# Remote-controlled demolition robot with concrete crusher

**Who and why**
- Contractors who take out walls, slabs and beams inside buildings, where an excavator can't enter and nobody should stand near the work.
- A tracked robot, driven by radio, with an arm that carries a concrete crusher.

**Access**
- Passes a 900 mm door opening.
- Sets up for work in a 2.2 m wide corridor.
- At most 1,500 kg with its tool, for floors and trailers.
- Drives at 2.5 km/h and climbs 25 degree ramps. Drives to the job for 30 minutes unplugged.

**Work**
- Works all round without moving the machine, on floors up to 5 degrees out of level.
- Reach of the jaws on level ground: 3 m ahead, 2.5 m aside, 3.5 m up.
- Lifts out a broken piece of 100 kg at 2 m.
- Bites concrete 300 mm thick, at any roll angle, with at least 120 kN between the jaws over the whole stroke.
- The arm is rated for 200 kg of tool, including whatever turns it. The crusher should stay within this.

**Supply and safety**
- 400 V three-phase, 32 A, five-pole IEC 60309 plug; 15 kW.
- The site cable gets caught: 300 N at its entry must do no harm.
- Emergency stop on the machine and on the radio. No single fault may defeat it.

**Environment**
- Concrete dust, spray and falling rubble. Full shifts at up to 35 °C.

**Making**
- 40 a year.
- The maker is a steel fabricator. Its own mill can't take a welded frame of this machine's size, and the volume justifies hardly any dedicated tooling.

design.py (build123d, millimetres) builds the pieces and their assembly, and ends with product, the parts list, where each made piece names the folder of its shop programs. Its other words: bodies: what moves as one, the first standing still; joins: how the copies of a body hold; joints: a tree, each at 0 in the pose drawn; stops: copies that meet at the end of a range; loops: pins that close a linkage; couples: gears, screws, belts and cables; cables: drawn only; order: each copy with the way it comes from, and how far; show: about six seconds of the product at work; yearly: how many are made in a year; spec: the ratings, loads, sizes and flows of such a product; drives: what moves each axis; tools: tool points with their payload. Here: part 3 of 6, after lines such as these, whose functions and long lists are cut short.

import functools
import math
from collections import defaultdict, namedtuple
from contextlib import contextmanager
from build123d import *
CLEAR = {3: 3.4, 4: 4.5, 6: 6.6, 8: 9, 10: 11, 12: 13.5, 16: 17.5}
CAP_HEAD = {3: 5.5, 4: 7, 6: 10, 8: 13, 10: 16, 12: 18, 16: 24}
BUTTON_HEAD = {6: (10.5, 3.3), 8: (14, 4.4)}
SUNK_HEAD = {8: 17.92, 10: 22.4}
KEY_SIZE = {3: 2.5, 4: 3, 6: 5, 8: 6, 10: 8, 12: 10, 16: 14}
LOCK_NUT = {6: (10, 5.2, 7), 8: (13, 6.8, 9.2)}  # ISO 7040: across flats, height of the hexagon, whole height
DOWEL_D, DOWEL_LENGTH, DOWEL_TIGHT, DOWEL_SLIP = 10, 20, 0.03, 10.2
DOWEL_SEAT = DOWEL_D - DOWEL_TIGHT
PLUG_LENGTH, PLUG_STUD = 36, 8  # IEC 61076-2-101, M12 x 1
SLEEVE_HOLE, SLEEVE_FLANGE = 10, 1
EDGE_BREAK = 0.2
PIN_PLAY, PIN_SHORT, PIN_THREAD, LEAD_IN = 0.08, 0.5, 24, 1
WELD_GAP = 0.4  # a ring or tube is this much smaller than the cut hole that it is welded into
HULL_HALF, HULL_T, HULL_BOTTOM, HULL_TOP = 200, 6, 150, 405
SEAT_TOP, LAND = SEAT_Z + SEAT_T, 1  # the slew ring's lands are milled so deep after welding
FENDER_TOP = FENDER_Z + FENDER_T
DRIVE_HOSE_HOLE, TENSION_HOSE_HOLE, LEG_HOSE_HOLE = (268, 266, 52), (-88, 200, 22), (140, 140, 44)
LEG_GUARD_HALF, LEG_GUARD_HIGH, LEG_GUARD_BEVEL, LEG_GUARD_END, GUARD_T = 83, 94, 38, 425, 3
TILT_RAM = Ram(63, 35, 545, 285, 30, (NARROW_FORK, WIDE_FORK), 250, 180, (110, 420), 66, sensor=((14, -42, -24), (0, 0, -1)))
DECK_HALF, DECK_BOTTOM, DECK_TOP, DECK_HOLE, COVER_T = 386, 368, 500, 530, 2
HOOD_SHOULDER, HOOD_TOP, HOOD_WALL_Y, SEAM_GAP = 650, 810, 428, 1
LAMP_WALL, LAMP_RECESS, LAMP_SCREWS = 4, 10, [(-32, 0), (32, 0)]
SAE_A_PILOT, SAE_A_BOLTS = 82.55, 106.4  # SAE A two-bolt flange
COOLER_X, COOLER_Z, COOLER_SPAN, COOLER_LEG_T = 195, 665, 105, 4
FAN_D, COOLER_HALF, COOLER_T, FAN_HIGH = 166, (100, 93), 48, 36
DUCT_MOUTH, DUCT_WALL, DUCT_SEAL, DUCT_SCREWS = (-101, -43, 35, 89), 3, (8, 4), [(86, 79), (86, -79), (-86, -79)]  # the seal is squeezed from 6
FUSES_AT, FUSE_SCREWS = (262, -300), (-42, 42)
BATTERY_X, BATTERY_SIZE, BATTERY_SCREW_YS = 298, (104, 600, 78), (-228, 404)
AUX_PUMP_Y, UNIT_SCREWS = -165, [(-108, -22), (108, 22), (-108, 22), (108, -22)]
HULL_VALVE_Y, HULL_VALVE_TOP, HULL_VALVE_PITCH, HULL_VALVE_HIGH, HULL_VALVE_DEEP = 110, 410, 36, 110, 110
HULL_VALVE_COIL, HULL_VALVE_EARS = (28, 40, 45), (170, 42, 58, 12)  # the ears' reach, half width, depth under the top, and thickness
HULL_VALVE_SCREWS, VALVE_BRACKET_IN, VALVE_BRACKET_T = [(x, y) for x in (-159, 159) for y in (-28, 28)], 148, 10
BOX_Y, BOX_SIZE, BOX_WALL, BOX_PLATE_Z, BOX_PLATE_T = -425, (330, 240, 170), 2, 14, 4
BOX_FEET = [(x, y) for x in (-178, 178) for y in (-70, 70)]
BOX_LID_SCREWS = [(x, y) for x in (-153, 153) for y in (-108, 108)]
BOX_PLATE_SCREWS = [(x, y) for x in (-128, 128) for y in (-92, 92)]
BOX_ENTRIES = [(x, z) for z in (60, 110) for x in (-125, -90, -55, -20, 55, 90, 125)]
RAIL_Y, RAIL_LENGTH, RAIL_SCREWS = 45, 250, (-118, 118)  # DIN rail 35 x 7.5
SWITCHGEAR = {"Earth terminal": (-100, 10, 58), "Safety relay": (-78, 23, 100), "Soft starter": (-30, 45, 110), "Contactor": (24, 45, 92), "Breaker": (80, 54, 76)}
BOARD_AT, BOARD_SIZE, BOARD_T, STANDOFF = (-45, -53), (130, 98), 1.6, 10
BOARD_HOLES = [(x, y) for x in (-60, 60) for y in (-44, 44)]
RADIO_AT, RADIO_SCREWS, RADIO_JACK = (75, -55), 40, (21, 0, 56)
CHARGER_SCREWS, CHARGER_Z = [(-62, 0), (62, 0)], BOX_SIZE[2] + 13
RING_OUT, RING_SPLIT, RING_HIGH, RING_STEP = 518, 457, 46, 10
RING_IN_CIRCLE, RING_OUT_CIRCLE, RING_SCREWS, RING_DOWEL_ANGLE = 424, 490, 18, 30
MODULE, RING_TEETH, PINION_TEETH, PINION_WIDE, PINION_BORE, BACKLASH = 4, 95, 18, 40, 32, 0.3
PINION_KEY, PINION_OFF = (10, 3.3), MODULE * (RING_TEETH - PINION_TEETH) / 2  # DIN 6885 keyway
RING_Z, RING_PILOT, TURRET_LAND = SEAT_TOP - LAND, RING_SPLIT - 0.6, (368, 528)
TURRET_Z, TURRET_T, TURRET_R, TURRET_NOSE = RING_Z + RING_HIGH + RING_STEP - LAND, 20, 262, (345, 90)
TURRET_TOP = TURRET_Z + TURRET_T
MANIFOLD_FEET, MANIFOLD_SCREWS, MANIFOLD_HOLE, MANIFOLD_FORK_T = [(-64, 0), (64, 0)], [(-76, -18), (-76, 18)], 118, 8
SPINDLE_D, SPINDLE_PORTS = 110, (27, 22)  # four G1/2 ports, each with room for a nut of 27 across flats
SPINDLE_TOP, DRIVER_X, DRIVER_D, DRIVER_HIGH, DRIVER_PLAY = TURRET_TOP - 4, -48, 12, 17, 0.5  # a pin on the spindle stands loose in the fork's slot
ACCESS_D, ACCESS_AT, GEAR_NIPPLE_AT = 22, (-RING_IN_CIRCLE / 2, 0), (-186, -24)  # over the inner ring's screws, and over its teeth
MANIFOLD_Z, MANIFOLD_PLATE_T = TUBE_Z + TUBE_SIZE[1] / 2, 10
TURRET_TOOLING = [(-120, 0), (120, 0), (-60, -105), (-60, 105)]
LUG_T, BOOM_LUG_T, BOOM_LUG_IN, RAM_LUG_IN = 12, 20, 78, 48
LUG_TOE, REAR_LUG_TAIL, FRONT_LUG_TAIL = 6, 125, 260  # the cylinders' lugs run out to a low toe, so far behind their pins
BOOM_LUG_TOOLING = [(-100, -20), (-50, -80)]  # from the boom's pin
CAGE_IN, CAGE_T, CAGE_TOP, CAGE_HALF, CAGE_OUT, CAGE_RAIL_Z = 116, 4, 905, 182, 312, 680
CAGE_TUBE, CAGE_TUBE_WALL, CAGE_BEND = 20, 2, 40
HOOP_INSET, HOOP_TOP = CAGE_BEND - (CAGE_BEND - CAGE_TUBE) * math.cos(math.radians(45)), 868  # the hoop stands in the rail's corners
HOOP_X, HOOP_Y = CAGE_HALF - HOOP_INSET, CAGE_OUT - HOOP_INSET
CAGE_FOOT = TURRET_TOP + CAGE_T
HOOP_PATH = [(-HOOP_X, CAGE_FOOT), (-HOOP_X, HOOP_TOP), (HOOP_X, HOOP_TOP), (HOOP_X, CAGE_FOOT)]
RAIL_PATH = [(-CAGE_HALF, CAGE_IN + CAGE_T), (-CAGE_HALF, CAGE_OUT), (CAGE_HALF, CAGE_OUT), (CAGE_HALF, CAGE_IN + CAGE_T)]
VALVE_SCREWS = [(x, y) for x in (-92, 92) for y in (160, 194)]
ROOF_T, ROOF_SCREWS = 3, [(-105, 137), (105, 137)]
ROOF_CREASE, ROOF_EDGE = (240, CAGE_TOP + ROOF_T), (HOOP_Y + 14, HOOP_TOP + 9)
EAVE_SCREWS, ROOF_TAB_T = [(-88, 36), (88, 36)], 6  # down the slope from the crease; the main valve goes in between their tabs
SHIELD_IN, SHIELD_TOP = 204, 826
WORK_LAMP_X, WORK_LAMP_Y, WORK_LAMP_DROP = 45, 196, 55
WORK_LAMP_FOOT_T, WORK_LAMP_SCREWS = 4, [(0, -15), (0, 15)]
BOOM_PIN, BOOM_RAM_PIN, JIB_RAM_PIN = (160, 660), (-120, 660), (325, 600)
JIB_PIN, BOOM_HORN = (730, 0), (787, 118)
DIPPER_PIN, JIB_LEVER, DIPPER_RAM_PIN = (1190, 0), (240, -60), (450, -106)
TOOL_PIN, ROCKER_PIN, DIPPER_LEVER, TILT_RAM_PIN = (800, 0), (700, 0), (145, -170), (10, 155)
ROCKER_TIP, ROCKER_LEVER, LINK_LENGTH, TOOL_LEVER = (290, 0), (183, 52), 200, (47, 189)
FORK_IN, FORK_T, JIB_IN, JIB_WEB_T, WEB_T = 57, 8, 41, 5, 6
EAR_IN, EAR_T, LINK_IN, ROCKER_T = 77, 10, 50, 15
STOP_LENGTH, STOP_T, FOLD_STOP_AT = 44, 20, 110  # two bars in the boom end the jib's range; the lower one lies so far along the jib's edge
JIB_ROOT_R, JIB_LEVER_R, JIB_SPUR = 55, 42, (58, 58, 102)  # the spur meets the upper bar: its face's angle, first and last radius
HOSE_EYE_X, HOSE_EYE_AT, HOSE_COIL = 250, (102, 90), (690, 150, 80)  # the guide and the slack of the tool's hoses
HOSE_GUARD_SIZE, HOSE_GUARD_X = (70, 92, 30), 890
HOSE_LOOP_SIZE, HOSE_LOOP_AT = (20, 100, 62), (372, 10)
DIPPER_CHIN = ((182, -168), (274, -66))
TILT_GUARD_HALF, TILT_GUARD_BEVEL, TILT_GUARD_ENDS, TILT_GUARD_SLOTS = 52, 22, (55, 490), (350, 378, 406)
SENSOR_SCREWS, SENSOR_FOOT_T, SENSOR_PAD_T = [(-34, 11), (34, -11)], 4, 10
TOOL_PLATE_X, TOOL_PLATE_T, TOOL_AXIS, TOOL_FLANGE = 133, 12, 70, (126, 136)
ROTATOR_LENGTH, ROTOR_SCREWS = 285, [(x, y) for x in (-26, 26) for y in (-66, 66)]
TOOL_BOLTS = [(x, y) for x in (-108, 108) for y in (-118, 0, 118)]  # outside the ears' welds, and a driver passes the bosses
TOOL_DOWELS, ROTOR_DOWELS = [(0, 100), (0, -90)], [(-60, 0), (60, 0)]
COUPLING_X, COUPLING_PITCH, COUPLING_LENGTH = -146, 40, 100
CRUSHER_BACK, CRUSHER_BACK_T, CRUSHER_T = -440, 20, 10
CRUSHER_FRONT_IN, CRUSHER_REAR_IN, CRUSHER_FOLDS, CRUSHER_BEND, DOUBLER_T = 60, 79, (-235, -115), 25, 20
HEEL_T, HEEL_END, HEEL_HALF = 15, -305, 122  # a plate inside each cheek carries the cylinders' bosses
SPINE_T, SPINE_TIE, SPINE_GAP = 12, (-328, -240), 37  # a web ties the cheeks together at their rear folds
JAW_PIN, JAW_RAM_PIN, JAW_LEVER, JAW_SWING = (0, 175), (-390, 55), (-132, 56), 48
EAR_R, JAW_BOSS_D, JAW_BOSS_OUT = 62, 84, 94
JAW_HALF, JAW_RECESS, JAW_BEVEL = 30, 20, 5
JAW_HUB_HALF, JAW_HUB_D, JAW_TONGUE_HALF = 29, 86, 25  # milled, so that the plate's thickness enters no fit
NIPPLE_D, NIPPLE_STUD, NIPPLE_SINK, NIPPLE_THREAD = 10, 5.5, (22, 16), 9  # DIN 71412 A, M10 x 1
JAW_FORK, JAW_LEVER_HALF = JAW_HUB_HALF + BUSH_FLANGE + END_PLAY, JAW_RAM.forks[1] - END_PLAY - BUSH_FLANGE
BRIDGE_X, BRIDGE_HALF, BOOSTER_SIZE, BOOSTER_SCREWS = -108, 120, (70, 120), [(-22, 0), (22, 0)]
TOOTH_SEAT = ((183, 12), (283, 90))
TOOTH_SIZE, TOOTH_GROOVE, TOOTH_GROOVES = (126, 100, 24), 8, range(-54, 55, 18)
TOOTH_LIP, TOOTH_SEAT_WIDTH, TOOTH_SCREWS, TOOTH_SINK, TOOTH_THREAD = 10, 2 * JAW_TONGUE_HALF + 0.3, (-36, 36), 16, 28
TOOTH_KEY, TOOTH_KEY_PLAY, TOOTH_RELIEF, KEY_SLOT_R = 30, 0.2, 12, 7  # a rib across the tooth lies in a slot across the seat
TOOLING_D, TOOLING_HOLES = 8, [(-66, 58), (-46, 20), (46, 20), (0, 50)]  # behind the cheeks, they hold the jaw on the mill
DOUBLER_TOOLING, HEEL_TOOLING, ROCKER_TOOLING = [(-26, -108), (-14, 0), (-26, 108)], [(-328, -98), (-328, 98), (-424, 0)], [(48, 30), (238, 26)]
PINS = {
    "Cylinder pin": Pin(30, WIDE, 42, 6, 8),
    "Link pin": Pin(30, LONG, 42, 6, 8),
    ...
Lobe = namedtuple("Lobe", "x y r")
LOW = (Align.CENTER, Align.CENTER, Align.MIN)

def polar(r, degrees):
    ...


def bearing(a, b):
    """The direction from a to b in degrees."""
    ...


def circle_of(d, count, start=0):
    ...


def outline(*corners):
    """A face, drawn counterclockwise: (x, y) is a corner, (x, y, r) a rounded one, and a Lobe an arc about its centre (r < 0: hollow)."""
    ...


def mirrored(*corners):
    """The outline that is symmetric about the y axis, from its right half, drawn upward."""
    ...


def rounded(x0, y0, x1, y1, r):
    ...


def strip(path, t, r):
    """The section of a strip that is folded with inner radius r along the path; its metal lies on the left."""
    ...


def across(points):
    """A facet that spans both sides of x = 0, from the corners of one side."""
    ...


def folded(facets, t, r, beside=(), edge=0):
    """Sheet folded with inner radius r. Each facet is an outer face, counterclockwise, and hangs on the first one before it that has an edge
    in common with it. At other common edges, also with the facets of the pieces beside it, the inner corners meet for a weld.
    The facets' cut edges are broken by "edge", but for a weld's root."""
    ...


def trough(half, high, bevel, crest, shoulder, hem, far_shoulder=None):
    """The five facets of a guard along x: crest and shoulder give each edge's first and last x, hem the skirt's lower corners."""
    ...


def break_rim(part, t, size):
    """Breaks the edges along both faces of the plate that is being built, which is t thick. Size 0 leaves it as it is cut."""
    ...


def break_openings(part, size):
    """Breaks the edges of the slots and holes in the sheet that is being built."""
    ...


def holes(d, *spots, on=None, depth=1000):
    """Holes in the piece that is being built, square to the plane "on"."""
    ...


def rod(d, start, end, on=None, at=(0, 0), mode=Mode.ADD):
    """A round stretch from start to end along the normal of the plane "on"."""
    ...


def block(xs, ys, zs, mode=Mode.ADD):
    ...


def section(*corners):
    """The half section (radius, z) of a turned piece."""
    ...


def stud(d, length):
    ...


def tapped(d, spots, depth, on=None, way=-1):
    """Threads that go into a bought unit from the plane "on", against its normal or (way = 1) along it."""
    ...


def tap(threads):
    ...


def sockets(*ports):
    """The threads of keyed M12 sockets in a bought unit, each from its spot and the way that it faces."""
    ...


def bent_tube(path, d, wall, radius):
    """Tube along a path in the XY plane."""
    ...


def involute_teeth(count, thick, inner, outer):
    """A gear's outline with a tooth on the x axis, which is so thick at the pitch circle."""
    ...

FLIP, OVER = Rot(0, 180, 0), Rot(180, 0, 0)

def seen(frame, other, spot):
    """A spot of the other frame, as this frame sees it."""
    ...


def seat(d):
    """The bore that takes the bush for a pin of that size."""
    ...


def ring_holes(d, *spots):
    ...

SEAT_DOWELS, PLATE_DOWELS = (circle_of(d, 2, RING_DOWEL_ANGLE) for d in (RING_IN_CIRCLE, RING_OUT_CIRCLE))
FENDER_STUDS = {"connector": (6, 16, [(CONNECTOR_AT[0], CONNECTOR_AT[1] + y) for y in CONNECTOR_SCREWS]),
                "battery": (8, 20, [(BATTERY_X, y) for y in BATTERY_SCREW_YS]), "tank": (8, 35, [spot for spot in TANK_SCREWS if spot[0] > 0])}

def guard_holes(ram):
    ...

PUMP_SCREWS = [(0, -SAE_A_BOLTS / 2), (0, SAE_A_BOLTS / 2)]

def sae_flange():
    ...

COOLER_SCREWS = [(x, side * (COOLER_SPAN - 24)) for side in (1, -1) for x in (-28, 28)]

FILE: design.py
COOLER_THREADS = tapped(8, COOLER_SCREWS, 15, Plane.XY, 1) + tapped(6, DUCT_SCREWS, 14, Plane.XY.offset(COOLER_T))
DUCT_HIGH = HOOD_TOP - COVER_T - DUCT_SEAL[1] - COOLER_Z - COOLER_T


def make_oil_cooler():
    (x, y), top = COOLER_HALF, COOLER_T + FAN_HIGH
    with BuildPart() as part:
        block((-x, x), (-y, y), (0, COOLER_T))
        rod(FAN_D, COOLER_T, top)
        rod(FAN_D - 10, COOLER_T + 6, top, mode=Mode.SUBTRACT)
        rod(60, COOLER_T, top - 2)
        tap(COOLER_THREADS)
    return part.part


def duct_mouth(grow):
    x0, y0, x1, y1 = DUCT_MOUTH
    return rounded(x0 - grow, y0 - grow, x1 + grow, y1 + grow, 8 + grow)


def make_cooler_duct():
    """It leads all of the fan's air to the roof, so that none comes round again."""
    (x, y), rim = COOLER_HALF, DUCT_HIGH - DUCT_WALL
    collar = lambda grow: rounded(*[side * (FAN_D / 2 + 1 + grow) for side in (-1, -1, 1, 1)], FAN_D / 2 - 6 + grow)
    with BuildPart() as part:
        extrude(rounded(-x, -y, x, y, 8), LAMP_WALL)
        extrude(Plane.XY.offset(rim) * duct_mouth(DUCT_SEAL[0]), DUCT_WALL)
        for grow, mode in ((DUCT_WALL, Mode.ADD), (0, Mode.SUBTRACT)):
            extrude(collar(grow), FAN_HIGH, mode=mode)
            loft([Plane.XY.offset(FAN_HIGH) * collar(grow), Plane.XY.offset(rim) * duct_mouth(grow)], ruled=True, mode=mode)
        extrude(Plane.XY.offset(rim) * duct_mouth(0), DUCT_WALL, mode=Mode.SUBTRACT)
        holes(SLEEVE_HOLE, *DUCT_SCREWS, depth=LAMP_WALL)
        holes(8, (0, 20), on=Plane.YZ.offset(FAN_D / 2), depth=10)  # the fan's lead
    return part.part


def make_duct_seal():
    with BuildPart() as part:
        extrude(duct_mouth(DUCT_SEAL[0]), DUCT_SEAL[1])
        extrude(duct_mouth(0), DUCT_SEAL[1], mode=Mode.SUBTRACT)
    return part.part


def make_fuse_box():
    with BuildPart() as part:
        extrude(rounded(-9, FUSE_SCREWS[0] - 7, 9, FUSE_SCREWS[1] + 7, 4), 3)
        extrude(rounded(-20, -35, 20, 35, 4), 28)
        holes(CLEAR[4], *[(0, y) for y in FUSE_SCREWS])
    return part.part


def make_battery():
    (width, length, high), half = BATTERY_SIZE, (BATTERY_SCREW_YS[1] - BATTERY_SCREW_YS[0]) / 2
    with BuildPart() as part:
        block((-half - 14, half + 14), (-20, 20), (0, 6))
        extrude(rounded(-length / 2, -width / 2, length / 2, width / 2, 8), high)
        holes(CLEAR[8], (-half, 0), (half, 0))
    return part.part


UNIT_THREADS = tapped(8, UNIT_SCREWS, 15, Plane.XY, 1)


def make_battery_pump():
    with BuildPart() as part:
        block((-120, 120), (-35, 35), (0, 26))
        rod(128, -145, 55, on=Plane.YZ, at=(0, 76))
        block((55, 145), (-45, 45), (26, 120))
        block((-90, -30), (-28, 28), (130, 172))
        tap(UNIT_THREADS)
    return part.part


# From each end: inlet or outlet, track, front leg, rear leg. A section's coil stands at the end that its hoses don't leave by
COIL_Y, COIL_TOP = (HULL_VALVE_DEEP - HULL_VALVE_COIL[1]) / 2, HULL_VALVE_HIGH + HULL_VALVE_COIL[2]
HULL_COILS = [(-side * (3.5 - k) * HULL_VALVE_PITCH, end * COIL_Y) for k, end in enumerate((-1, -1, 1, -1)) for side in (1, -1)]
BUS_SOCKETS = sockets(*[((x, -HULL_VALVE_DEEP / 2, COIL_TOP - 16), (0, -1, 0)) for x, _ in HULL_COILS[:2]])
LEG_SOCKETS = sockets(*[((*spot, COIL_TOP), (0, 0, 1)) for spot in HULL_COILS[4:]])


def make_hull_valve():
    """Spool sections side by side along x. It hangs upside down by its ears, with coils and work ports toward the belly hatch."""
    reach, half, depth, t = HULL_VALVE_EARS
    with BuildPart() as part:
        with GridLocations(HULL_VALVE_PITCH, 0, 8, 1):
            Box(HULL_VALVE_PITCH - 1.5, HULL_VALVE_DEEP, HULL_VALVE_HIGH, align=LOW)
            Box(HULL_VALVE_PITCH, 90, HULL_VALVE_HIGH - 10, align=LOW)
        with Locations(*[(*spot, HULL_VALVE_HIGH) for spot in HULL_COILS]):
            Box(*HULL_VALVE_COIL, align=LOW)
        block((-reach, reach), (-half, half), (depth, depth + t))
        holes(CLEAR[8], *HULL_VALVE_SCREWS)
        tap(BUS_SOCKETS + LEG_SOCKETS)
    return part.part


# ---------------------------------------------------------------- Electric box
BOX_THREADS = tapped(6, BOX_LID_SCREWS, 16, Plane.XY.offset(BOX_SIZE[2])) + tapped(6, BOX_PLATE_SCREWS, 11, Plane.XY.offset(BOX_PLATE_Z))
LID_THREADS = tapped(6, CHARGER_SCREWS, 11, Plane.XY.offset(CHARGER_Z - BOX_SIZE[2]))
RAIL_HIGH = 7.5


def make_electric_box():
    x, y, high = BOX_SIZE[0] / 2, BOX_SIZE[1] / 2, BOX_SIZE[2]
    with BuildPart() as part:
        extrude(rounded(-x, -y, x, y, 10), high)
        extrude(Plane.XY.offset(BOX_WALL) * rounded(BOX_WALL - x, BOX_WALL - y, x - BOX_WALL, y - BOX_WALL, 8), high, mode=Mode.SUBTRACT)
        for spot in BOX_LID_SCREWS:
            rod(22, 0, high, at=spot)
        for spot in BOX_PLATE_SCREWS:
            rod(16, 0, BOX_PLATE_Z, at=spot)
        with Locations(*BOX_FEET):
            Box(28, 30, 4, align=LOW)
        holes(CLEAR[6], *BOX_FEET)
        holes(20, *BOX_ENTRIES, on=Plane.XZ.offset(-y), depth=4)  # membrane grommets
        tap(BOX_THREADS)
    return part.part


def make_box_lid():
    x, y = BOX_SIZE[0] / 2, BOX_SIZE[1] / 2
    with BuildPart() as part:
        extrude(rounded(-x, -y, x, y, 10), 3)
        for spot in CHARGER_SCREWS:
            rod(18, 0, CHARGER_Z - BOX_SIZE[2], at=spot)
        holes(CLEAR[6], *BOX_LID_SCREWS)
        tap(LID_THREADS)
    return part.part


def make_gear_plate():
    with BuildPart() as part:
        extrude(rounded(-140, -104, 140, 104, 8), BOX_PLATE_T)
        holes(CLEAR[6], *BOX_PLATE_SCREWS)
        holes(4, *[(x, RAIL_Y) for x in RAIL_SCREWS], *[(RADIO_AT[0], RADIO_AT[1] + y) for y in (-RADIO_SCREWS, RADIO_SCREWS)])
        holes(3, *[(BOARD_AT[0] + x, BOARD_AT[1] + y) for x, y in BOARD_HOLES])
    return part.part


def make_din_rail():
    hat = [(-17.5, RAIL_HIGH - 1), (-13.5, RAIL_HIGH - 1), (-13.5, 0), (13.5, 0), (13.5, RAIL_HIGH - 1), (17.5, RAIL_HIGH - 1)]
    with BuildPart() as part:
        extrude(Plane.YZ * strip(hat, 1, 0.8), RAIL_LENGTH / 2, both=True)
        holes(CLEAR[4], *[(x, 0) for x in RAIL_SCREWS])
    return part.part


def rail_unit(name):
    """Switchgear whose foot hooks under both edges of the rail."""
    _, width, high = SWITCHGEAR[name]
    with BuildPart() as part:
        block((-width / 2, width / 2), (-42, 42), (4.5, 55))
        block((-width / 2, width / 2), (-23, 23), (55, high))
        block((-width, width), (-17.5, 17.5), (RAIL_HIGH - 1, RAIL_HIGH), mode=Mode.SUBTRACT)
        block((-width, width), (-16.8, 16.8), (0, RAIL_HIGH), mode=Mode.SUBTRACT)
    return part.part

def make_earth_terminal():
    return rail_unit("Earth terminal")


def make_breaker():
    return rail_unit("Breaker")


def make_contactor():
    return rail_unit("Contactor")


def make_soft_starter():
    return rail_unit("Soft starter")


def make_safety_relay():
    return rail_unit("Safety relay")


RADIO_SOCKETS = sockets(((0, -14, 42), (0, 0, 1)), ((0, 14, 42), (0, 0, 1)))


def make_radio_receiver():
    with BuildPart() as part:
        block((-12, 12), (-RADIO_SCREWS - 6, RADIO_SCREWS + 6), (0, 3))
        extrude(rounded(-32, -32, 32, 32, 5), 42)
        rod(14, 42, RADIO_JACK[2], at=RADIO_JACK[:2])  # TNC, with the antenna's plug
        holes(CLEAR[4], (0, -RADIO_SCREWS), (0, RADIO_SCREWS))
        tap(RADIO_SOCKETS)
    return part.part


def make_charger():
    with BuildPart() as part:
        block((-72, 72), (-30, 30), (0, 3))
        block((-52, 52), (-90, 90), (0, 44))
        with GridLocations(12, 0, 8, 1):
            Box(3, 180, 56, align=LOW)
        holes(CLEAR[6], *CHARGER_SCREWS)
    return part.part


def make_control_board():
    x, y = BOARD_SIZE[0] / 2, BOARD_SIZE[1] / 2
    with BuildPart() as part:
        block((-x, x), (-y, y), (0, BOARD_T))
        holes(3.2, *BOARD_HOLES)
    return part.part


SPACER_THREADS = [stud(3, 5), *tapped(3, [(0, 0)], 7, Plane.XY.offset(STANDOFF))]


def make_board_spacer():
    with BuildPart() as part:
        with BuildSketch():
            RegularPolygon(2.75, 6, major_radius=False)
        extrude(amount=STANDOFF)
        rod(3, -5, 0)
        tap(SPACER_THREADS)
    return part.part


# ---------------------------------------------------------------- Slew ring and turret
RING_THREADS = tapped(12, circle_of(RING_OUT_CIRCLE, RING_SCREWS), 30, Plane.XY.offset(RING_STEP + RING_HIGH))
RING_SINK = 13
SLEW_MOTOR_SCREWS = [(y, PINION_OFF) for _, y in PUMP_SCREWS]
PINION_Z = RING_Z + (RING_HIGH - PINION_WIDE) / 2
SHAFT_END = PINION_Z - TURRET_TOP
SLEW_SHAFT_THREADS = tapped(8, [(0, 0)], 22, Plane.XY.offset(SHAFT_END + PIN_SHORT), 1)
MANIFOLD_FOOT = MANIFOLD_Z + MANIFOLD_PLATE_T


def make_toothed_ring():
    pitch = MODULE * RING_TEETH / 2
    with BuildPart() as part:
        rod(RING_SPLIT - 1, 0, RING_HIGH)
        rod(RING_SPLIT + 12, 22, 34)
        extrude(involute_teeth(RING_TEETH, math.pi * MODULE / 2 + BACKLASH, pitch - 0.8 * MODULE, pitch + 1.25 * MODULE), RING_HIGH, mode=Mode.SUBTRACT)
        with Locations(*[(*spot, RING_HIGH) for spot in circle_of(RING_IN_CIRCLE, RING_SCREWS)]):
            CounterBoreHole(CLEAR[12] / 2, 10, RING_SINK)
        holes(DOWEL_SLIP, *SEAT_DOWELS, depth=DOWEL_LENGTH)
    return part.part


def make_outer_ring():
    with BuildPart() as part:
        rod(RING_OUT, RING_STEP, RING_STEP + RING_HIGH)
        holes(RING_SPLIT + 1, (0, 0))
        rod(RING_SPLIT + 12.1, 21.95, 34.05, mode=Mode.SUBTRACT)
        holes(DOWEL_SLIP, *PLATE_DOWELS, on=Plane.XY.offset(RING_STEP + RING_HIGH), depth=DOWEL_LENGTH)
        tap(RING_THREADS)
    return part.part


def make_turret_plate(edge=EDGE_BREAK):
    nose, half = TURRET_NOSE
    with BuildPart() as part:
        extrude(outline(Lobe(0, 0, TURRET_R), (nose, -half, 25), (nose, half, 25)), TURRET_T)
        break_rim(part, TURRET_T, edge)
        rod(TURRET_LAND[1], 0, LAND, mode=Mode.SUBTRACT)
        rod(TURRET_LAND[0], 0, LAND)
        holes(MANIFOLD_HOLE, (0, 0))
        holes(CLEAR[8], *TURRET_TOOLING)
        holes(SAE_A_PILOT + 0.05, (0, PINION_OFF))
        holes(CLEAR[12], *circle_of(RING_OUT_CIRCLE, RING_SCREWS))
        holes(DOWEL_SEAT, *PLATE_DOWELS)
        holes(12, *SLEW_MOTOR_SCREWS)
        holes(ACCESS_D, ACCESS_AT)
        holes(NIPPLE_D, GEAR_NIPPLE_AT)
        holes(8, *MANIFOLD_SCREWS, *[(x, side * y) for side in (1, -1) for x, y in VALVE_SCREWS])
    return part.part


def make_boom_lug():
    x, y = BOOM_PIN
    with BuildPart() as part:
        extrude(outline((x - 150, TURRET_TOP), (x + 45, TURRET_TOP), Lobe(x, y, 52), (x - 125, y + 15, 40)), BOOM_LUG_T)
        ring_holes(40, BOOM_PIN)
        holes(TOOLING_D, *[(x + u, y + v) for u, v in BOOM_LUG_TOOLING])
    return part.part


def make_rear_lug():
    """Its tail runs out over the slew ring"""
    x, y = BOOM_RAM_PIN
    tail = [(x - 70, TURRET_TOP + 2 * LUG_TOE, 60), (x - REAR_LUG_TAIL, TURRET_TOP + LUG_TOE), (x - REAR_LUG_TAIL, TURRET_TOP)]
    with BuildPart() as part:
        extrude(outline(*tail, (x + 72, TURRET_TOP), Lobe(x, y, 44)), LUG_T)
        ring_holes(30, BOOM_RAM_PIN)
    return part.part


def make_front_lug():
    """Its tail runs back under the boom, beside the boom's lug, and is welded through from the inner side"""
    x, y = JIB_RAM_PIN
    tail = [(x - 175, TURRET_TOP + 62, 60), (x - FRONT_LUG_TAIL, TURRET_TOP + LUG_TOE), (x - FRONT_LUG_TAIL, TURRET_TOP)]
    with BuildPart() as part:
        extrude(outline(*tail, (x + 10, TURRET_TOP), Lobe(x, y, 38)), LUG_T)
        ring_holes(30, JIB_RAM_PIN)
    return part.part


def make_slew_motor():
    with BuildPart() as part:
        extrude(Rot(0, 0, 90) * sae_flange(), 14)
        rod(SAE_A_PILOT, -6, 0)
        rod(84, 14, 150)
        extrude(Plane.XY.offset(150) * rounded(-42, -42, 42, 42, 12), 90)
        rod(40.1, -6, 60, mode=Mode.SUBTRACT)
        holes(CLEAR[12], *[(x, 0) for x, _ in SLEW_MOTOR_SCREWS])
    return part.part


def make_slew_shaft():
    key_w, key_h = PINION_KEY
    with BuildPart() as part:
        rod(40, SHAFT_END + PINION_WIDE, 59.5)
        rod(PINION_BORE - 0.03, SHAFT_END + PIN_SHORT, SHAFT_END + PINION_WIDE)
        block((0, PINION_BORE / 2 + key_h - 0.3), (0.02 - key_w / 2, key_w / 2 - 0.02), (SHAFT_END + 4, SHAFT_END + PINION_WIDE - 4))
        tap(SLEW_SHAFT_THREADS)
    return part.part


def make_pinion():
    pitch, (key_w, key_h) = MODULE * PINION_TEETH / 2, PINION_KEY
    with BuildPart() as part:
        with BuildSketch() as teeth:
            add(involute_teeth(PINION_TEETH, math.pi * MODULE / 2 - BACKLASH, pitch - 1.25 * MODULE, pitch + MODULE))
            fillet(teeth.vertices().filter_by(lambda corner: Vector(corner).length < pitch - MODULE), 0.52 * MODULE)
        extrude(amount=PINION_WIDE)
        holes(PINION_BORE, (0, 0))
        block((0, PINION_BORE / 2 + key_h), (-key_w / 2, key_w / 2), (0, PINION_WIDE), mode=Mode.SUBTRACT)
    return part.part


MANIFOLD_SOCKETS = sockets(((0, -48, 180), (0, -1, 0)))


def make_manifold():
    with BuildPart() as part:
        extrude(rounded(-75, -30, 75, 30, 12), 12)
        rod(96, 0, 220)
        rod(60.1, 40, 220, mode=Mode.SUBTRACT)
        rod(72, 40, 47, mode=Mode.SUBTRACT)
        holes(CLEAR[8], *MANIFOLD_FEET)
        tap(MANIFOLD_SOCKETS)
    return part.part


def make_manifold_spindle():
    """A thrust plate at its foot holds it in the manifold."""
    top = SPINDLE_TOP - MANIFOLD_FOOT
    with BuildPart() as part:
        rod(60, 40.5, 221)
        rod(70, 40.5, 46.5)
        rod(SPINDLE_D, 221, top)
        rod(DRIVER_D, top, top + DRIVER_HIGH, at=(DRIVER_X, 0))
    return part.part


def make_manifold_fork():
    """It turns the manifold's spindle by its pin and holds it in no other way: the spindle has 4 of room in height and to every side."""
    (x, y), tip, r = MANIFOLD_SCREWS[1], DRIVER_X + 6, (DRIVER_D + DRIVER_PLAY) / 2
    half = [(tip, 13, 2), (x + 14, y + 13, 10), (x - 14, y + 13, 10)]
    with BuildPart() as part:
        extrude(outline(*half, *[(u, -v, w) for u, v, w in reversed(half)]), MANIFOLD_FORK_T)
        extrude(outline(Lobe(DRIVER_X - 4, 0, r), (0, -r), (0, r)), MANIFOLD_FORK_T, mode=Mode.SUBTRACT)
        holes(CLEAR[8], *MANIFOLD_SCREWS)
    return part.part


def make_cage_tray(edge=EDGE_BREAK):
    x, y = CAGE_HALF + 12, CAGE_OUT - 6
    with BuildPart() as part:
        extrude(mirrored((72, 212, 12), (72, CAGE_IN - 4), (x, CAGE_IN - 4, 4), (x + 16, 160, 30), (x - 14, y, 24)), CAGE_T)
        break_rim(part, CAGE_T, edge)
        holes(22, *[spot for spot in circle_of(RING_OUT_CIRCLE, RING_SCREWS) if spot[1] > CAGE_IN])
        holes(CLEAR[8], *VALVE_SCREWS)
    return part.part


def make_cage_wall(edge=EDGE_BREAK):
    """An arch, folded over at the top for the roof."""
    foot, x = CAGE_FOOT, CAGE_HALF + 18
    arch = mirrored((100, 840, 40), (130, foot), (x - 6, foot), (x, CAGE_RAIL_Z + 30, 30), (160, CAGE_TOP - 30, 30), (160, CAGE_TOP + 10))
    with BuildPart() as part:
        extrude(Plane.YZ * strip([(CAGE_IN + 31, CAGE_TOP), (CAGE_IN, CAGE_TOP), (CAGE_IN, foot)], CAGE_T, 8), x, both=True)
        extrude(Plane.XZ * arch, 200, both=True, mode=Mode.INTERSECT)
        break_rim(part, CAGE_T, edge)
        holes(CLEAR[6], *ROOF_SCREWS, on=Plane.XY.offset(CAGE_TOP), depth=6)
    return part.part


def make_cage_hoop():
    return bent_tube(HOOP_PATH, CAGE_TUBE, CAGE_TUBE_WALL, CAGE_BEND)


def make_cage_rail():
    return bent_tube(RAIL_PATH, CAGE_TUBE, CAGE_TUBE_WALL, CAGE_BEND)


EAVE = Pos(0, *ROOF_CREASE) * Rot(bearing(ROOF_CREASE, ROOF_EDGE), 0, 0)


def make_cage_roof():
    with BuildPart() as part:
        add(folded([across([(150, CAGE_IN, ROOF_CREASE[1]), (150, *ROOF_CREASE)]), across([(150, *ROOF_CREASE), (112, *ROOF_EDGE)])], ROOF_T, 6))
        holes(CLEAR[6], *ROOF_SCREWS, *[(x, WORK_LAMP_Y + y) for x, y in WORK_LAMP_SCREWS])
        holes(CLEAR[6], *EAVE_SCREWS, on=Plane(EAVE), depth=2 * ROOF_T)
    return part.part


def make_roof_tab():
    """It reaches from under a screw of the roof's eave to the hoop"""
    hoop = seen(EAVE, Pos(), (0, HOOP_Y, HOOP_TOP))
    reach = hoop.Y - math.sqrt(CAGE_TUBE**2 / 4 - (hoop.Z + ROOF_T + ROOF_TAB_T) ** 2) - EAVE_SCREWS[0][1]
    with BuildPart() as part:
        extrude(outline(Lobe(0, 0, 12), (12, reach), (-12, reach)), ROOF_TAB_T)
        holes(6, (0, 0))
    return part.part


def make_cage_shield():
    """It stands before the main valve's solenoids."""
    edge = HOOP_Y - CAGE_TUBE / 2
    with BuildPart() as part:
        extrude(outline((SHIELD_IN, CAGE_FOOT), (edge, CAGE_FOOT), (edge, SHIELD_TOP), (edge - 20, SHIELD_TOP, 10), (SHIELD_IN, CAGE_RAIL_Z + 20, 20)), GUARD_T)
    return part.part


def make_work_lamp():
    """It hangs from a foot under the cage's roof."""
    x = WORK_LAMP_X
    with BuildPart() as part:
        rod(80, x - 28, x + 28, on=Plane.YZ, at=(0, -WORK_LAMP_DROP))
        chamfer(part.edges().filter_by(GeomType.CIRCLE).sort_by(Axis.X)[0], 16)
        rod(18, 30 - WORK_LAMP_DROP, 0, at=(x, 0))
        extrude(rounded(-11, -25, x + 13, 25, 8), -WORK_LAMP_FOOT_T)
        rod(70, x + 25, x + 28, on=Plane.YZ, at=(0, -WORK_LAMP_DROP), mode=Mode.SUBTRACT)
        rod(74, x + 23, x + 25, on=Plane.YZ, at=(0, -WORK_LAMP_DROP), mode=Mode.SUBTRACT)
        holes(CLEAR[6], *WORK_LAMP_SCREWS)
    return part.part


def make_lamp_lens():
    """Its rim lies behind the lamp's bezel."""
    with BuildPart() as part:
        rod(74, -2, 0)
        rod(70, 0, 5)
        chamfer(part.edges().sort_by(Axis.Z)[-1], 2)
    return part.part


# The sockets of the valves' bus, and those of their fused branches
MAIN_VALVE_SOCKETS = sockets(((0, 150, 133), (0, -1, 0)), ((72, 170, 93), (1, 0, 0))), sockets(((46, 196, 274), (0, 0, 1)))
SIDE_VALVE_SOCKETS = sockets(((106, 226, 145), (-1, 0, 0))), sockets(((134, 196, 212), (0, 0, 1)), ((134, 168, 212), (0, 0, 1)), ((162, 176, 101), (1, 0, 0)))


def make_main_valve():
    """It stands in the right cage; from below: inlet, jib, boom, a spare section, jaws, rotator."""
    with BuildPart() as part:
        block((-106, 106), (148, 207), (0, 10))
        block((-70, 70), (150, 205), (10, 34))
        for k in range(6):
            z = 34 + 40 * k
            block((-72, 72), (150, 268), (z, z + 38))
            block((-60, 60), (160, 258), (z, z + 40))
            if k:
                rod(32, -138, -72, on=Plane.YZ, at=(236, z + 19))
                rod(22, 72, 100, on=Plane.YZ, at=(236, z + 19))
        holes(CLEAR[8], *VALVE_SCREWS, depth=10)
        tap(sum(MAIN_VALVE_SOCKETS, []))
    return part.part


def side_unit():
    """The foot of a unit that stands beside the slew motor."""
    x = VALVE_SCREWS[-1][0]
    block((x - 14, x + 60), (148, 198), (0, 10))
    block((x - 14, x + 14), (148, 207), (0, 10))
    block((x + 18, x + 60), (150, 196), (10, 36))
    holes(CLEAR[8], *VALVE_SCREWS[2:], depth=10)


def make_side_valve():
    """It stands in the left cage; from below: inlet, slew, dipper, tilt."""
    with BuildPart() as part:
        side_unit()
        for k in range(4):
            z = 36 + 44 * k
            block((106, 162), (150, 236 if k else 268), (z, z + 42))
            block((112, 156), (156, 230), (z, z + 44))
            if k:
                rod(32, -270, -236, on=Plane.XZ, at=(126, z + 21))
        tap(sum(SIDE_VALVE_SOCKETS, []))
    return part.part


def make_pressure_filter():
    with BuildPart() as part:
        side_unit()
        block((104, 164), (150, 220), (36, 86))
        rod(62, 86, 250, at=(135, 185))
        fillet(part.edges().sort_by(Axis.Z)[-1], 18)
    return mirror(part.part, Plane.YZ)


# ---------------------------------------------------------------- Arm
def make_boom_side(edge=EDGE_BREAK):
    with BuildPart() as part:
        extrude(outline(Lobe(0, 0, 55), (230, -88, 300), (560, -70, 300), Lobe(*JIB_PIN, 56), Lobe(*BOOM_HORN, 42), (620, 92, 200), (220, 86, 300)), FORK_T)
        break_rim(part, FORK_T, edge)
        ring_holes(40, (0, 0), JIB_PIN)
        ring_holes(30, BOOM_HORN)
    return part.part


def make_boom_back():
    with BuildPart() as part:
        extrude(strip([(45, 44), (220, 70), (630, 74)], WEB_T, 14), FORK_IN, both=True)
    return part.part


def make_boom_belly():
    """It lies deep between the sides, which shield the jib's cylinder."""
    with BuildPart() as part:
        extrude(strip([(45, -26), (545, -26), (620, 62)], WEB_T, 14), FORK_IN, both=True)
    return part.part


def make_boom_stop():
    with BuildPart() as part:
        block((0, STOP_LENGTH), (-FORK_IN, FORK_IN), (0, STOP_T))
    return part.part


def make_jib_side(edge=EDGE_BREAK):
    length, (angle, first, last) = DIPPER_PIN[0], JIB_SPUR
    foot, tip = polar(first - 2, angle), polar(last + 2, angle)
    spur = [(tip.X + 75, 58, 60), (tip.X + 20, tip.Y, 15), (tip.X, tip.Y), (foot.X, foot.Y)]
    with BuildPart() as part:
        extrude(outline(Lobe(0, 0, JIB_ROOT_R), Lobe(*JIB_LEVER, JIB_LEVER_R), (345, -102, 60), Lobe(*DIPPER_RAM_PIN, 42), (720, -64, 200), Lobe(length, 0, 52),
                        (300, 66, 1000), *spur), FORK_T)
        break_rim(part, FORK_T, edge)
        ring_holes(40, (0, 0), DIPPER_PIN)
        ring_holes(30, JIB_LEVER, DIPPER_RAM_PIN)
    return part.part


def make_jib_back():
    with BuildPart() as part:
        extrude(strip([(30, 44), (300, 54), (DIPPER_PIN[0] - 30, 41)], JIB_WEB_T, 10), JIB_IN, both=True)
    return part.part


def make_jib_belly():
    with BuildPart() as part:
        extrude(strip([(42, -38), (165, -12), (315, -12), (420, -56), (DIPPER_PIN[0] - 36, -44)], JIB_WEB_T, 10), JIB_IN, both=True)
    return part.part


def hose_bridge(length, high, deep):
    path = [(high / 2, 0), (high / 2, deep), (-high / 2, deep), (-high / 2, 0)]
    with BuildPart() as part:
        extrude(Plane.YZ * strip(path, GUARD_T, 6), length / 2, both=True)
    return part.part


def make_hose_guard():
    return hose_bridge(*HOSE_GUARD_SIZE)


def make_hose_loop():
    return hose_bridge(*HOSE_LOOP_SIZE)


def make_hose_eye():
    """The tool's hoses slide in its grommet."""
    side, d = FORK_IN + FORK_T, DRIVE_HOSE_HOLE[2]
    with BuildPart() as part:
        extrude(outline((side, 10), Lobe(*HOSE_EYE_AT, d / 2 + 10), (side, 56)), HULL_T)
        holes(d, HOSE_EYE_AT)
    return part.part


ANGLE_SOCKETS = sockets(((-25, -10, 13), (-1, 0, 0)), ((25, 10, 13), (1, 0, 0)))


def make_angle_sensor():
    with BuildPart() as part:
        extrude(rounded(-42, -20, 42, 20, 5), SENSOR_FOOT_T)
        block((-25, 25), (-20, 20), (0, 23))
        holes(CLEAR[6], *SENSOR_SCREWS)
        tap(ANGLE_SOCKETS)
    return part.part


def make_sensor_pad():
    with BuildPart() as part:
        extrude(rounded(-46, -23, 46, 23, 6), SENSOR_PAD_T)
        holes(6, *SENSOR_SCREWS)
    return part.part


def make_dipper_side(edge=EDGE_BREAK):
    with BuildPart() as part:
        extrude(outline(Lobe(0, 0, 62), Lobe(*DIPPER_LEVER, 40), (300, -52, 80), Lobe(*TOOL_PIN, 48), (290, 56, 300), (115, 82, 80), Lobe(*TILT_RAM_PIN, 42)), FORK_T)
        break_rim(part, FORK_T, edge)
        ring_holes(40, (0, 0), TOOL_PIN)
        ring_holes(30, DIPPER_LEVER, TILT_RAM_PIN, ROCKER_PIN)
    return part.part


def make_dipper_back():
    with BuildPart() as part:
        extrude(strip([(82, 62), (290, 42), (TOOL_PIN[0] - 40, 35)], WEB_T, 14), FORK_IN, both=True)
    return part.part


def make_dipper_belly(edge=EDGE_BREAK):
    with BuildPart() as part:
        extrude(strip([(90, 46), (255, -44), (TOOL_PIN[0] - 40, -41)], WEB_T, 14), FORK_IN, both=True)
        break_rim(part, WEB_T, edge)
    return part.part


def make_dipper_chin():
    with BuildPart() as part:
        block((0, math.dist(*DIPPER_CHIN)), (-FORK_IN, FORK_IN), (0, WEB_T))
    return part.part


def make_tilt_guard(edge=EDGE_BREAK):
    (first, last), high = TILT_GUARD_ENDS, TILT_RAM.high + GUARD_T
    with BuildPart() as part:
        add(folded(trough(TILT_GUARD_HALF, high, TILT_GUARD_BEVEL, (first, last), (first, last), [(first + 25, -8), (last - 25, -8)]), GUARD_T, 6, edge=edge))
        guard_holes(TILT_RAM)
        with BuildSketch():
            for x in TILT_GUARD_SLOTS:
                SlotCenterPoint((x, 14), (x + 10, 24), 8)
        extrude(amount=TILT_GUARD_HALF, both=True, mode=Mode.SUBTRACT)
        break_openings(part, edge)
    return part.part


def make_rocker(edge=EDGE_BREAK):
    """Its hollow edge clears the tool plate's ear."""
    with BuildPart() as part:
        extrude(outline(Lobe(0, 0, 40), Lobe(90, -46, -56), (190, 6, 120), Lobe(*ROCKER_TIP, 40), Lobe(*ROCKER_LEVER, 42), (70, 76, 120)), ROCKER_T)
        break_rim(part, ROCKER_T, edge)
        ring_holes(30, (0, 0), ROCKER_TIP, ROCKER_LEVER)
        holes(TOOLING_D, *ROCKER_TOOLING)
    return part.part


def make_link_plate():
    with BuildPart() as part:
        extrude(outline(Lobe(0, 0, 39), Lobe(LINK_LENGTH, 0, 39)), EAR_T)
        ring_holes(30, (0, 0), (LINK_LENGTH, 0))
    return part.part


def make_tool_ear():
    with BuildPart() as part:
        extrude(outline(Lobe(0, 0, 50), (TOOL_PLATE_X, -45), (TOOL_PLATE_X, TOOL_AXIS + 130), Lobe(*TOOL_LEVER, 40)), EAR_T)
        ring_holes(40, (0, 0))
        ring_holes(30, TOOL_LEVER)
    return part.part


COUPLING_SPOTS = [(COUPLING_X, COUPLING_PITCH * (k - 1.5)) for k in range(4)]


def tool_flange():
    x, y = TOOL_FLANGE
    return rounded(-x, -y, x, y, 18)


def make_tool_plate():
    with BuildPart() as part:
        extrude(tool_flange(), TOOL_PLATE_T)
        holes(CLEAR[12], *TOOL_BOLTS)
        holes(DOWEL_SEAT, *TOOL_DOWELS)
        holes(90, (0, 0))
    return part.part


ROTATOR_THREADS = tapped(12, TOOL_BOLTS, 24, Plane.XY, 1) + tapped(18, COUPLING_SPOTS, 16, Plane.XY, 1)
ROTOR_THREADS = tapped(16, ROTOR_SCREWS, 30, Plane.XY.offset(ROTATOR_LENGTH))
COUPLING_THREAD = [stud(18, 13)]


def make_rotator():
    """Along z from the tool plate; the worm and its motor lie on the left."""
    with BuildPart() as part:
        extrude(tool_flange(), 24)
        rod(236, 24, 70)
        extrude(rounded(COUPLING_X - 18, -2 * COUPLING_PITCH, -90, 2 * COUPLING_PITCH, 10), 40)
        rod(280, 70, 140)
        chamfer(part.edges().sort_by(Axis.Z)[-1], 12)
        rod(84, -80, 70, on=Plane.XZ, at=(146, 105))
        rod(70, -150, -80, on=Plane.XZ, at=(146, 105))
        rod(150.1, 40, 140, mode=Mode.SUBTRACT)
        rod(200.1, 89.9, 120.1, mode=Mode.SUBTRACT)
        holes(DOWEL_SLIP, *TOOL_DOWELS, depth=DOWEL_LENGTH)
        tap(ROTATOR_THREADS)
    return part.part


def make_hose_coupling():
    """ISO 16028 flat-face pair, size 10, on an ISO 6149 M18 stud."""
    with BuildPart() as part:
        revolve(section((0, -13), (9, -13), (9, 0), (14, 0), (14, 32), (16, 34), (16, 72), (14, 74), (14, COUPLING_LENGTH), (0, COUPLING_LENGTH)), Axis.Z)
    return part.part


def make_rotator_head():
    with BuildPart() as part:
        rod(150, 40.5, 141)
        rod(200, 90, 120)
        rod(226, 141, 176)
        chamfer(part.edges().sort_by(Axis.Z)[-1], 8)
        rod(164, 176, ROTATOR_LENGTH - 32)
        rod(190, ROTATOR_LENGTH - 32, ROTATOR_LENGTH)
        holes(DOWEL_SLIP, *ROTOR_DOWELS, on=Plane.XY.offset(ROTATOR_LENGTH), depth=DOWEL_LENGTH)
        tap(ROTOR_THREADS)
    return part.part


# ---------------------------------------------------------------- Crusher
CRUSHER_SHOULDER, CRUSHER_HEEL = (-275, 260), 108


def crusher_outline(*rear):
    """Ears and throat, closed by the given corners of the upper half."""
    upper = [(18, 88, 50), Lobe(*JAW_PIN, EAR_R), *rear]
    return outline(*upper, *[Lobe(c.x, -c.y, c.r) if isinstance(c, Lobe) else (c[0], -c[1], *c[2:]) for c in reversed(upper)])


def make_crusher_cheek(edge=EDGE_BREAK):
    back, front = CRUSHER_FOLDS
    fold = strip([(CRUSHER_BACK, CRUSHER_REAR_IN), (back, CRUSHER_REAR_IN), (front, CRUSHER_FRONT_IN), (2 * EAR_R, CRUSHER_FRONT_IN)], CRUSHER_T, CRUSHER_BEND)
    with BuildPart() as part:
        extrude(crusher_outline((*CRUSHER_SHOULDER, 25), (CRUSHER_BACK, CRUSHER_HEEL)), 120)
        extrude(Plane.XZ * fold, 300, both=True, mode=Mode.INTERSECT)
        break_rim(part, CRUSHER_T, edge)
        holes(JAW_BOSS_D + WELD_GAP, *[(JAW_PIN[0], side * JAW_PIN[1]) for side in (1, -1)])
        ring_holes(40, *[(JAW_RAM_PIN[0], side * JAW_RAM_PIN[1]) for side in (1, -1)])
    return part.part


def make_crusher_doubler(edge=EDGE_BREAK):
    with BuildPart() as part:
        extrude(crusher_outline((-58, JAW_PIN[1] + EAR_R, 48), (-66, 170, 30), (BRIDGE_X + CRUSHER_T, 140, 20)), DOUBLER_T)
        break_rim(part, DOUBLER_T, edge)
        holes(JAW_BOSS_D + WELD_GAP, *[(JAW_PIN[0], side * JAW_PIN[1]) for side in (1, -1)])
        holes(TOOLING_D, *DOUBLER_TOOLING)
    return part.part


def make_crusher_heel():
    """It brings the cheek's middle plane in to where the cylinders' pins bear"""
    upper = [(HEEL_END, HEEL_HALF, 30), (JAW_RAM_PIN[0], HEEL_HALF, 30), (CRUSHER_BACK, CRUSHER_HEEL - 24)]
    with BuildPart() as part:
        extrude(outline(*upper, *[(x, -y, *r) for x, y, *r in reversed(upper)]), HEEL_T)
        ring_holes(40, *[(JAW_RAM_PIN[0], side * JAW_RAM_PIN[1]) for side in (1, -1)])
        holes(TOOLING_D, *HEEL_TOOLING)
    return part.part


def make_crusher_spine():
    """It follows both cheeks from the back to the bridge, and keeps their folds from being drawn straight"""
    (back, front), (first, last), heel = CRUSHER_FOLDS, SPINE_TIE, CRUSHER_REAR_IN - HEEL_T
    upper = [(last, SPINE_GAP, 12), (BRIDGE_X, SPINE_GAP), (BRIDGE_X, CRUSHER_FRONT_IN), (front, CRUSHER_FRONT_IN, CRUSHER_BEND + CRUSHER_T),
             (back, CRUSHER_REAR_IN, CRUSHER_BEND), (HEEL_END + 1, CRUSHER_REAR_IN), (HEEL_END + 1, heel), (CRUSHER_BACK, heel),
             (CRUSHER_BACK, SPINE_GAP), (first, SPINE_GAP, 32)]
    with BuildPart() as part:
        extrude(outline(*upper, *[(x, -y, *r) for x, y, *r in reversed(upper)]), SPINE_T)
    return part.part


def make_crusher_back():
    x = CRUSHER_REAR_IN + CRUSHER_T + 8
    with BuildPart() as part:
        extrude(rounded(-x, -CRUSHER_HEEL - 6, x, CRUSHER_HEEL + 6, 12), CRUSHER_BACK_T)
        holes(CLEAR[16], *ROTOR_SCREWS)
        holes(DOWEL_SEAT, *ROTOR_DOWELS)
        holes(70, (0, 0))
    return part.part


def make_crusher_roof():
    x, y = CRUSHER_SHOULDER
    with BuildPart() as part:
        extrude(strip([(CRUSHER_FOLDS[0] - 6, y - 9), (x + 2, y - 6), (CRUSHER_BACK + 4, CRUSHER_HEEL - 3)], 5, 10), CRUSHER_REAR_IN, both=True)
    return part.part


def make_crusher_bridge():
    """It ties the cheeks together at their front folds and shields the intensifier; a driver reaches the back's screws through it"""
    with BuildPart() as part:
        block((-CRUSHER_FRONT_IN, CRUSHER_FRONT_IN), (-BRIDGE_HALF, BRIDGE_HALF), (0, CRUSHER_T))
        holes(CLEAR[8], *BOOSTER_SCREWS)
        holes(CAP_HEAD[16] + 2, *ROTOR_SCREWS)
    return part.part


BOOSTER_THREADS = tapped(8, BOOSTER_SCREWS, 18)


def make_intensifier():
    half, length = BOOSTER_SIZE[0] / 2, BOOSTER_SIZE[1]
    with BuildPart() as part:
        extrude(rounded(-half, -half, half, half, 6), -length)
        tap(BOOSTER_THREADS)
    return part.part


TOOTH = Plane(origin=(Vector(TOOTH_SEAT[0]) + Vector(TOOTH_SEAT[1])) / 2, x_dir=polar(1, bearing(*TOOTH_SEAT)), z_dir=polar(1, bearing(*TOOTH_SEAT) - 90))
JAW_THROAT, JAW_RIM = (100, 16, 60), [(245, 168, 30), (-105, 246, 35), (-198, 108)]
JAW_POCKET = [(-140, 118, 14), (-60, 92, 40), (70, 62, 40), (165, 62, 20), (225, 108, 14), (213, 142, 14), (-92, 210, 14)]
JAW_RELIEF = [Lobe(*JAW_LEVER, 48), (-230, 86, 12), (-230, -50, 12), (-60, -50, 12)]


def jaw_outline(seat_ends=TOOTH_SEAT):
    return outline(Lobe(0, 0, 52), JAW_THROAT, *seat_ends, *JAW_RIM, Lobe(*JAW_LEVER, 42))


def on_seat(half, deep, r):
    """An outline in the jaw's side view that reaches so deep into the tooth's seat."""
    return Pos(TOOTH.origin) * Rot(0, 0, bearing(*TOOTH_SEAT)) * rounded(-half, -20, half, deep, r)


def tongue_rebate():
    """Room for one of the tooth's lips."""
    return on_seat(TOOTH_SIZE[0] / 2 + 12, TOOTH_LIP + 2, 10)


def key_slot():
    return on_seat((TOOTH_KEY + TOOTH_KEY_PLAY) / 2, TOOTH_LIP + KEY_SLOT_R, KEY_SLOT_R)


def make_jaw():
    """Recessed on both faces, and milled to width at its hub, its lever and the tooth's tongue."""
    with BuildPart() as part:
        extrude(jaw_outline(), JAW_HALF, both=True)
        chamfer(part.edges().filter_by(Axis.Z, reverse=True), JAW_BEVEL)
        for side in (1, -1):
            face = Plane.XY.offset(side * JAW_HALF)
            extrude(face * outline(*JAW_POCKET), -side * JAW_RECESS, mode=Mode.SUBTRACT)
            extrude(face * outline(*JAW_RELIEF), -side * (JAW_HALF - JAW_LEVER_HALF), mode=Mode.SUBTRACT)
            extrude(face * tongue_rebate(), -side * (JAW_HALF - JAW_TONGUE_HALF), mode=Mode.SUBTRACT)
            holes(JAW_HUB_D, (0, 0), on=face, depth=JAW_HALF - JAW_HUB_HALF)
        holes(seat(PINS["Jaw pin"].d), (0, 0))
        holes(seat(PINS["Clevis pin"].d), JAW_LEVER)
        holes(12, *[(x, 0) for x in TOOTH_SCREWS], on=TOOTH, depth=TOOTH_THREAD)
        extrude(key_slot(), JAW_HALF, both=True, mode=Mode.SUBTRACT)
        holes(TOOLING_D, *TOOLING_HOLES)
    return part.part


def make_tooth():
    """A pad with wedge-shaped ribs; its lips straddle the jaw, and the key between them takes the 120 kN along the seat."""
    length, width, high = TOOTH_SIZE
    with BuildPart() as part:
        block((-length / 2, length / 2), (-width / 2, width / 2), (-TOOTH_LIP, high))
        block((-length, length), (-TOOTH_SEAT_WIDTH / 2, TOOTH_SEAT_WIDTH / 2), (-TOOTH_LIP, 0), mode=Mode.SUBTRACT)
        block((-TOOTH_KEY / 2, TOOTH_KEY / 2), (-width / 2, width / 2), (-TOOTH_LIP, 0))
        with BuildSketch():
            with GridLocations(TOOTH_KEY + TOOTH_RELIEF, 0, 2, 1):
                SlotCenterToCenter(TOOTH_SEAT_WIDTH + 2, TOOTH_RELIEF, rotation=90)
        extrude(amount=-TOOTH_LIP, mode=Mode.SUBTRACT)
        for x in TOOTH_GROOVES:
            groove = outline((x, high - TOOTH_GROOVE), (x + TOOTH_GROOVE, high), (x - TOOTH_GROOVE, high))
            extrude(Plane.XZ * groove, width, both=True, mode=Mode.SUBTRACT)
        with Locations(*[(x, 0, high) for x in TOOTH_SCREWS]):
            CounterBoreHole(CLEAR[12] / 2, 10, TOOTH_SINK)
    return part.part

# ---------------------------------------------------------------- Screws
def lock_nut(d):
    across_flats, hexagon, high = LOCK_NUT[d]
    with BuildPart() as part:
        with BuildSketch():
            RegularPolygon(across_flats / 2, 6, major_radius=False)
        extrude(amount=hexagon)
        rod(0.94 * across_flats, hexagon, high)
        holes(d, (0, 0))
    return part.part


def screw(name):
    """ISO 4762, ISO 7380 or ISO 10642, by its name."""
    standard, size = name.split()
    d, length = map(int, size[1:].split("x"))
    if standard == "ISO4762":
        r, key = CAP_HEAD[d] / 2, KEY_SIZE[d]
        head = [(d / 2, 0), (r, 0), (r, 0.9 * d), (r - 0.1 * d, d), (0, d)]
    elif standard == "ISO7380":
        (across_head, high), key = BUTTON_HEAD[d], KEY_SIZE[d] - 1
        head = [(d / 2, 0), (across_head / 2, 0), (across_head / 2, 0.6 * high, 0.5 * high), (0.22 * across_head, high), (0, high)]
    else:
        r, key = SUNK_HEAD[d] / 2, KEY_SIZE[d - 2]
        head = [(d / 2, d / 2 - r), (r, 0), (0, 0)]
    with BuildPart() as part:
        revolve(section((0, -length), (d / 2 - 0.5, -length), (d / 2, 0.5 - length), *head), Axis.Z)
        with BuildSketch(Plane.XY.offset(head[-1][1])):
            RegularPolygon(key / 2, 6, major_radius=False)
        extrude(amount=-0.4 * d, mode=Mode.SUBTRACT)
    return part.part


# ---------------------------------------------------------------- Putting it together, in the order of assembly
PLACES, BODIES, JOINS, JOINTS, LOOPS, COUPLES, DRIVES = defaultdict(list), {"chassis": []}, [], [], [], [], []
BENCHES, GROUPS, SCREWS, PLUGS = [[]], [], {}, defaultdict(list)
UP, DOWN, FORWARD, REARWARD = Vector(0, 0, 1), Vector(0, 0, -1), Vector(0, -1, 0), Vector(0, 1, 0)


def toward(frame, way):
    return way if isinstance(way, Vector) else (frame * Pos(*way)).position - frame.position


def add_copy(piece, body, place):
    PLACES[piece].append(place)
    name = f"{piece}-{len(PLACES[piece])}"
    BODIES.setdefault(body, []).append(name)
    return name


def step(names, way, travel, further=()):
    """The way out is so far along "way", and then by any further moves."""
    way_in = {"path": [list(move) for move in (way.normalized() * travel, *further)]} if further else {"from": list(way.normalized()), "travel": travel}
    BENCHES[-1].append({"put": names, **(way_in if BENCHES[-1] else {})})


def put(piece, body, *places, way=(0, 0, 1), travel=60, further=(), to=(), by="weld"):
    """Adds copies that come from "way" (in their own frame, or a Vector of the product) and are joined to the copies named in "to"."""
    names, batches = [], defaultdict(list)
    for place in places:
        names.append(add_copy(piece, body, place))
        batches[tuple(round(v, 5) for v in toward(place, way).normalized())].append(names[-1])
        JOINS.extend([names[-1], other, by] for other in to)
    for side, batch in batches.items():
        step(batch, Vector(side), travel, further)
    return names


def put_unit(fixed, moving, way=(0, 0, 1), travel=200):
    """Both parts of a bought unit, each as (piece, body, place)."""
    names = [add_copy(*fixed), add_copy(*moving)]
    step(names, toward(fixed[2], way), travel)
    return names


@contextmanager
def group(name, way=UP, travel=400):
    BENCHES.append([])
    yield
    steps = BENCHES.pop()
    GROUPS.append({"group": name, "steps": steps})
    step(["@" + name], way, travel)


def screws(size, body, frame, spots, z=0, further=()):
    kind = {"ISO4762": "Cap screw", "ISO7380": "Button screw", "ISO10642": "Sunk screw"}[size.split()[0]]
    SCREWS[f"{kind} {size.split()[1]}"] = size
    return put(f"{kind} {size.split()[1]}", body, *[frame * Pos(*spot, z) for spot in spots], travel=int(size.split("x")[1]) + 5, further=further)


def dowels(body, frame, spots, seat_in):
    """They are pressed in from above the frame, and stand out by half their length."""
    put("Dowel", body, *[frame * Pos(*spot, -DOWEL_LENGTH / 2) for spot in spots], travel=DOWEL_LENGTH, to=seat_in, by="press")


def weld_nuts(body, plate, *places):
    put("Small weld nut", body, *places, travel=12, to=plate)


def stud_nuts(unit, z, *on_sides):
    """The nuts that hold a unit on the fenders' studs."""
    d, _, spots = FENDER_STUDS[unit]
    put("Lock nut" if d == 6 else "Large lock nut", "chassis", *[level(FENDER_TOP + z) * Pos(side * x, y) for side in on_sides for x, y in spots], travel=20)


def earth_wire(post_top, further=()):
    """A lug on the bare top of a welded post."""
    put("Earth lug", "chassis", post_top, travel=20, further=further)
    screws("ISO4762 M6x10", "chassis", post_top, [(0, 0)], 1, further)


def socket_places(unit, threads):
    return [PLACES[unit][-1] * Plane(origin=t["from"], z_dir=Vector(t["from"]) - Vector(t["to"])).location for t in threads]


def plugs(unit, body, threads, travel=PLUG_STUD + 4, further=(), piece="Signal plug"):
    places = socket_places(unit, threads)
    PLUGS[unit] += [(body, place) for place in places]
    put(piece, body, *places, travel=travel, further=further)


def angle_sensor(body, place, last=False):
    """The bus runs through it; the last one ends the bus."""
    put("Angle sensor", body, place)
    screws("ISO4762 M6x10", body, place, SENSOR_SCREWS, SENSOR_FOOT_T)
    plugs("Angle sensor", body, ANGLE_SOCKETS[:2 - last])
    put("Bus terminator", body, *socket_places("Angle sensor", ANGLE_SOCKETS[2 - last:]), travel=PLUG_STUD + 4)


def pair(frame, inner, t):
    """Two plates whose inner faces lie so far to each side."""
    return frame * Pos(0, 0, inner), frame * Pos(0, 0, -inner - t)


def faces(frame, spot, z):
    """Two places on a pin's axis that both look outward."""
    return frame * Pos(*spot, z), frame * Pos(*spot, -z) * OVER


def sides(piece, body, frame, inner, t, travel=60, to=()):
    right, left = pair(frame, inner, t)
    return put(piece, body, right, travel=travel, to=to) + put(piece, body, left, way=(0, 0, -1), travel=travel, to=to)


def bosses(piece, body, frame, spot, z, plates):
    return [put(piece, body, place, travel=90, to=[plate])[0] for place, plate in zip(faces(frame, spot, z), plates)]
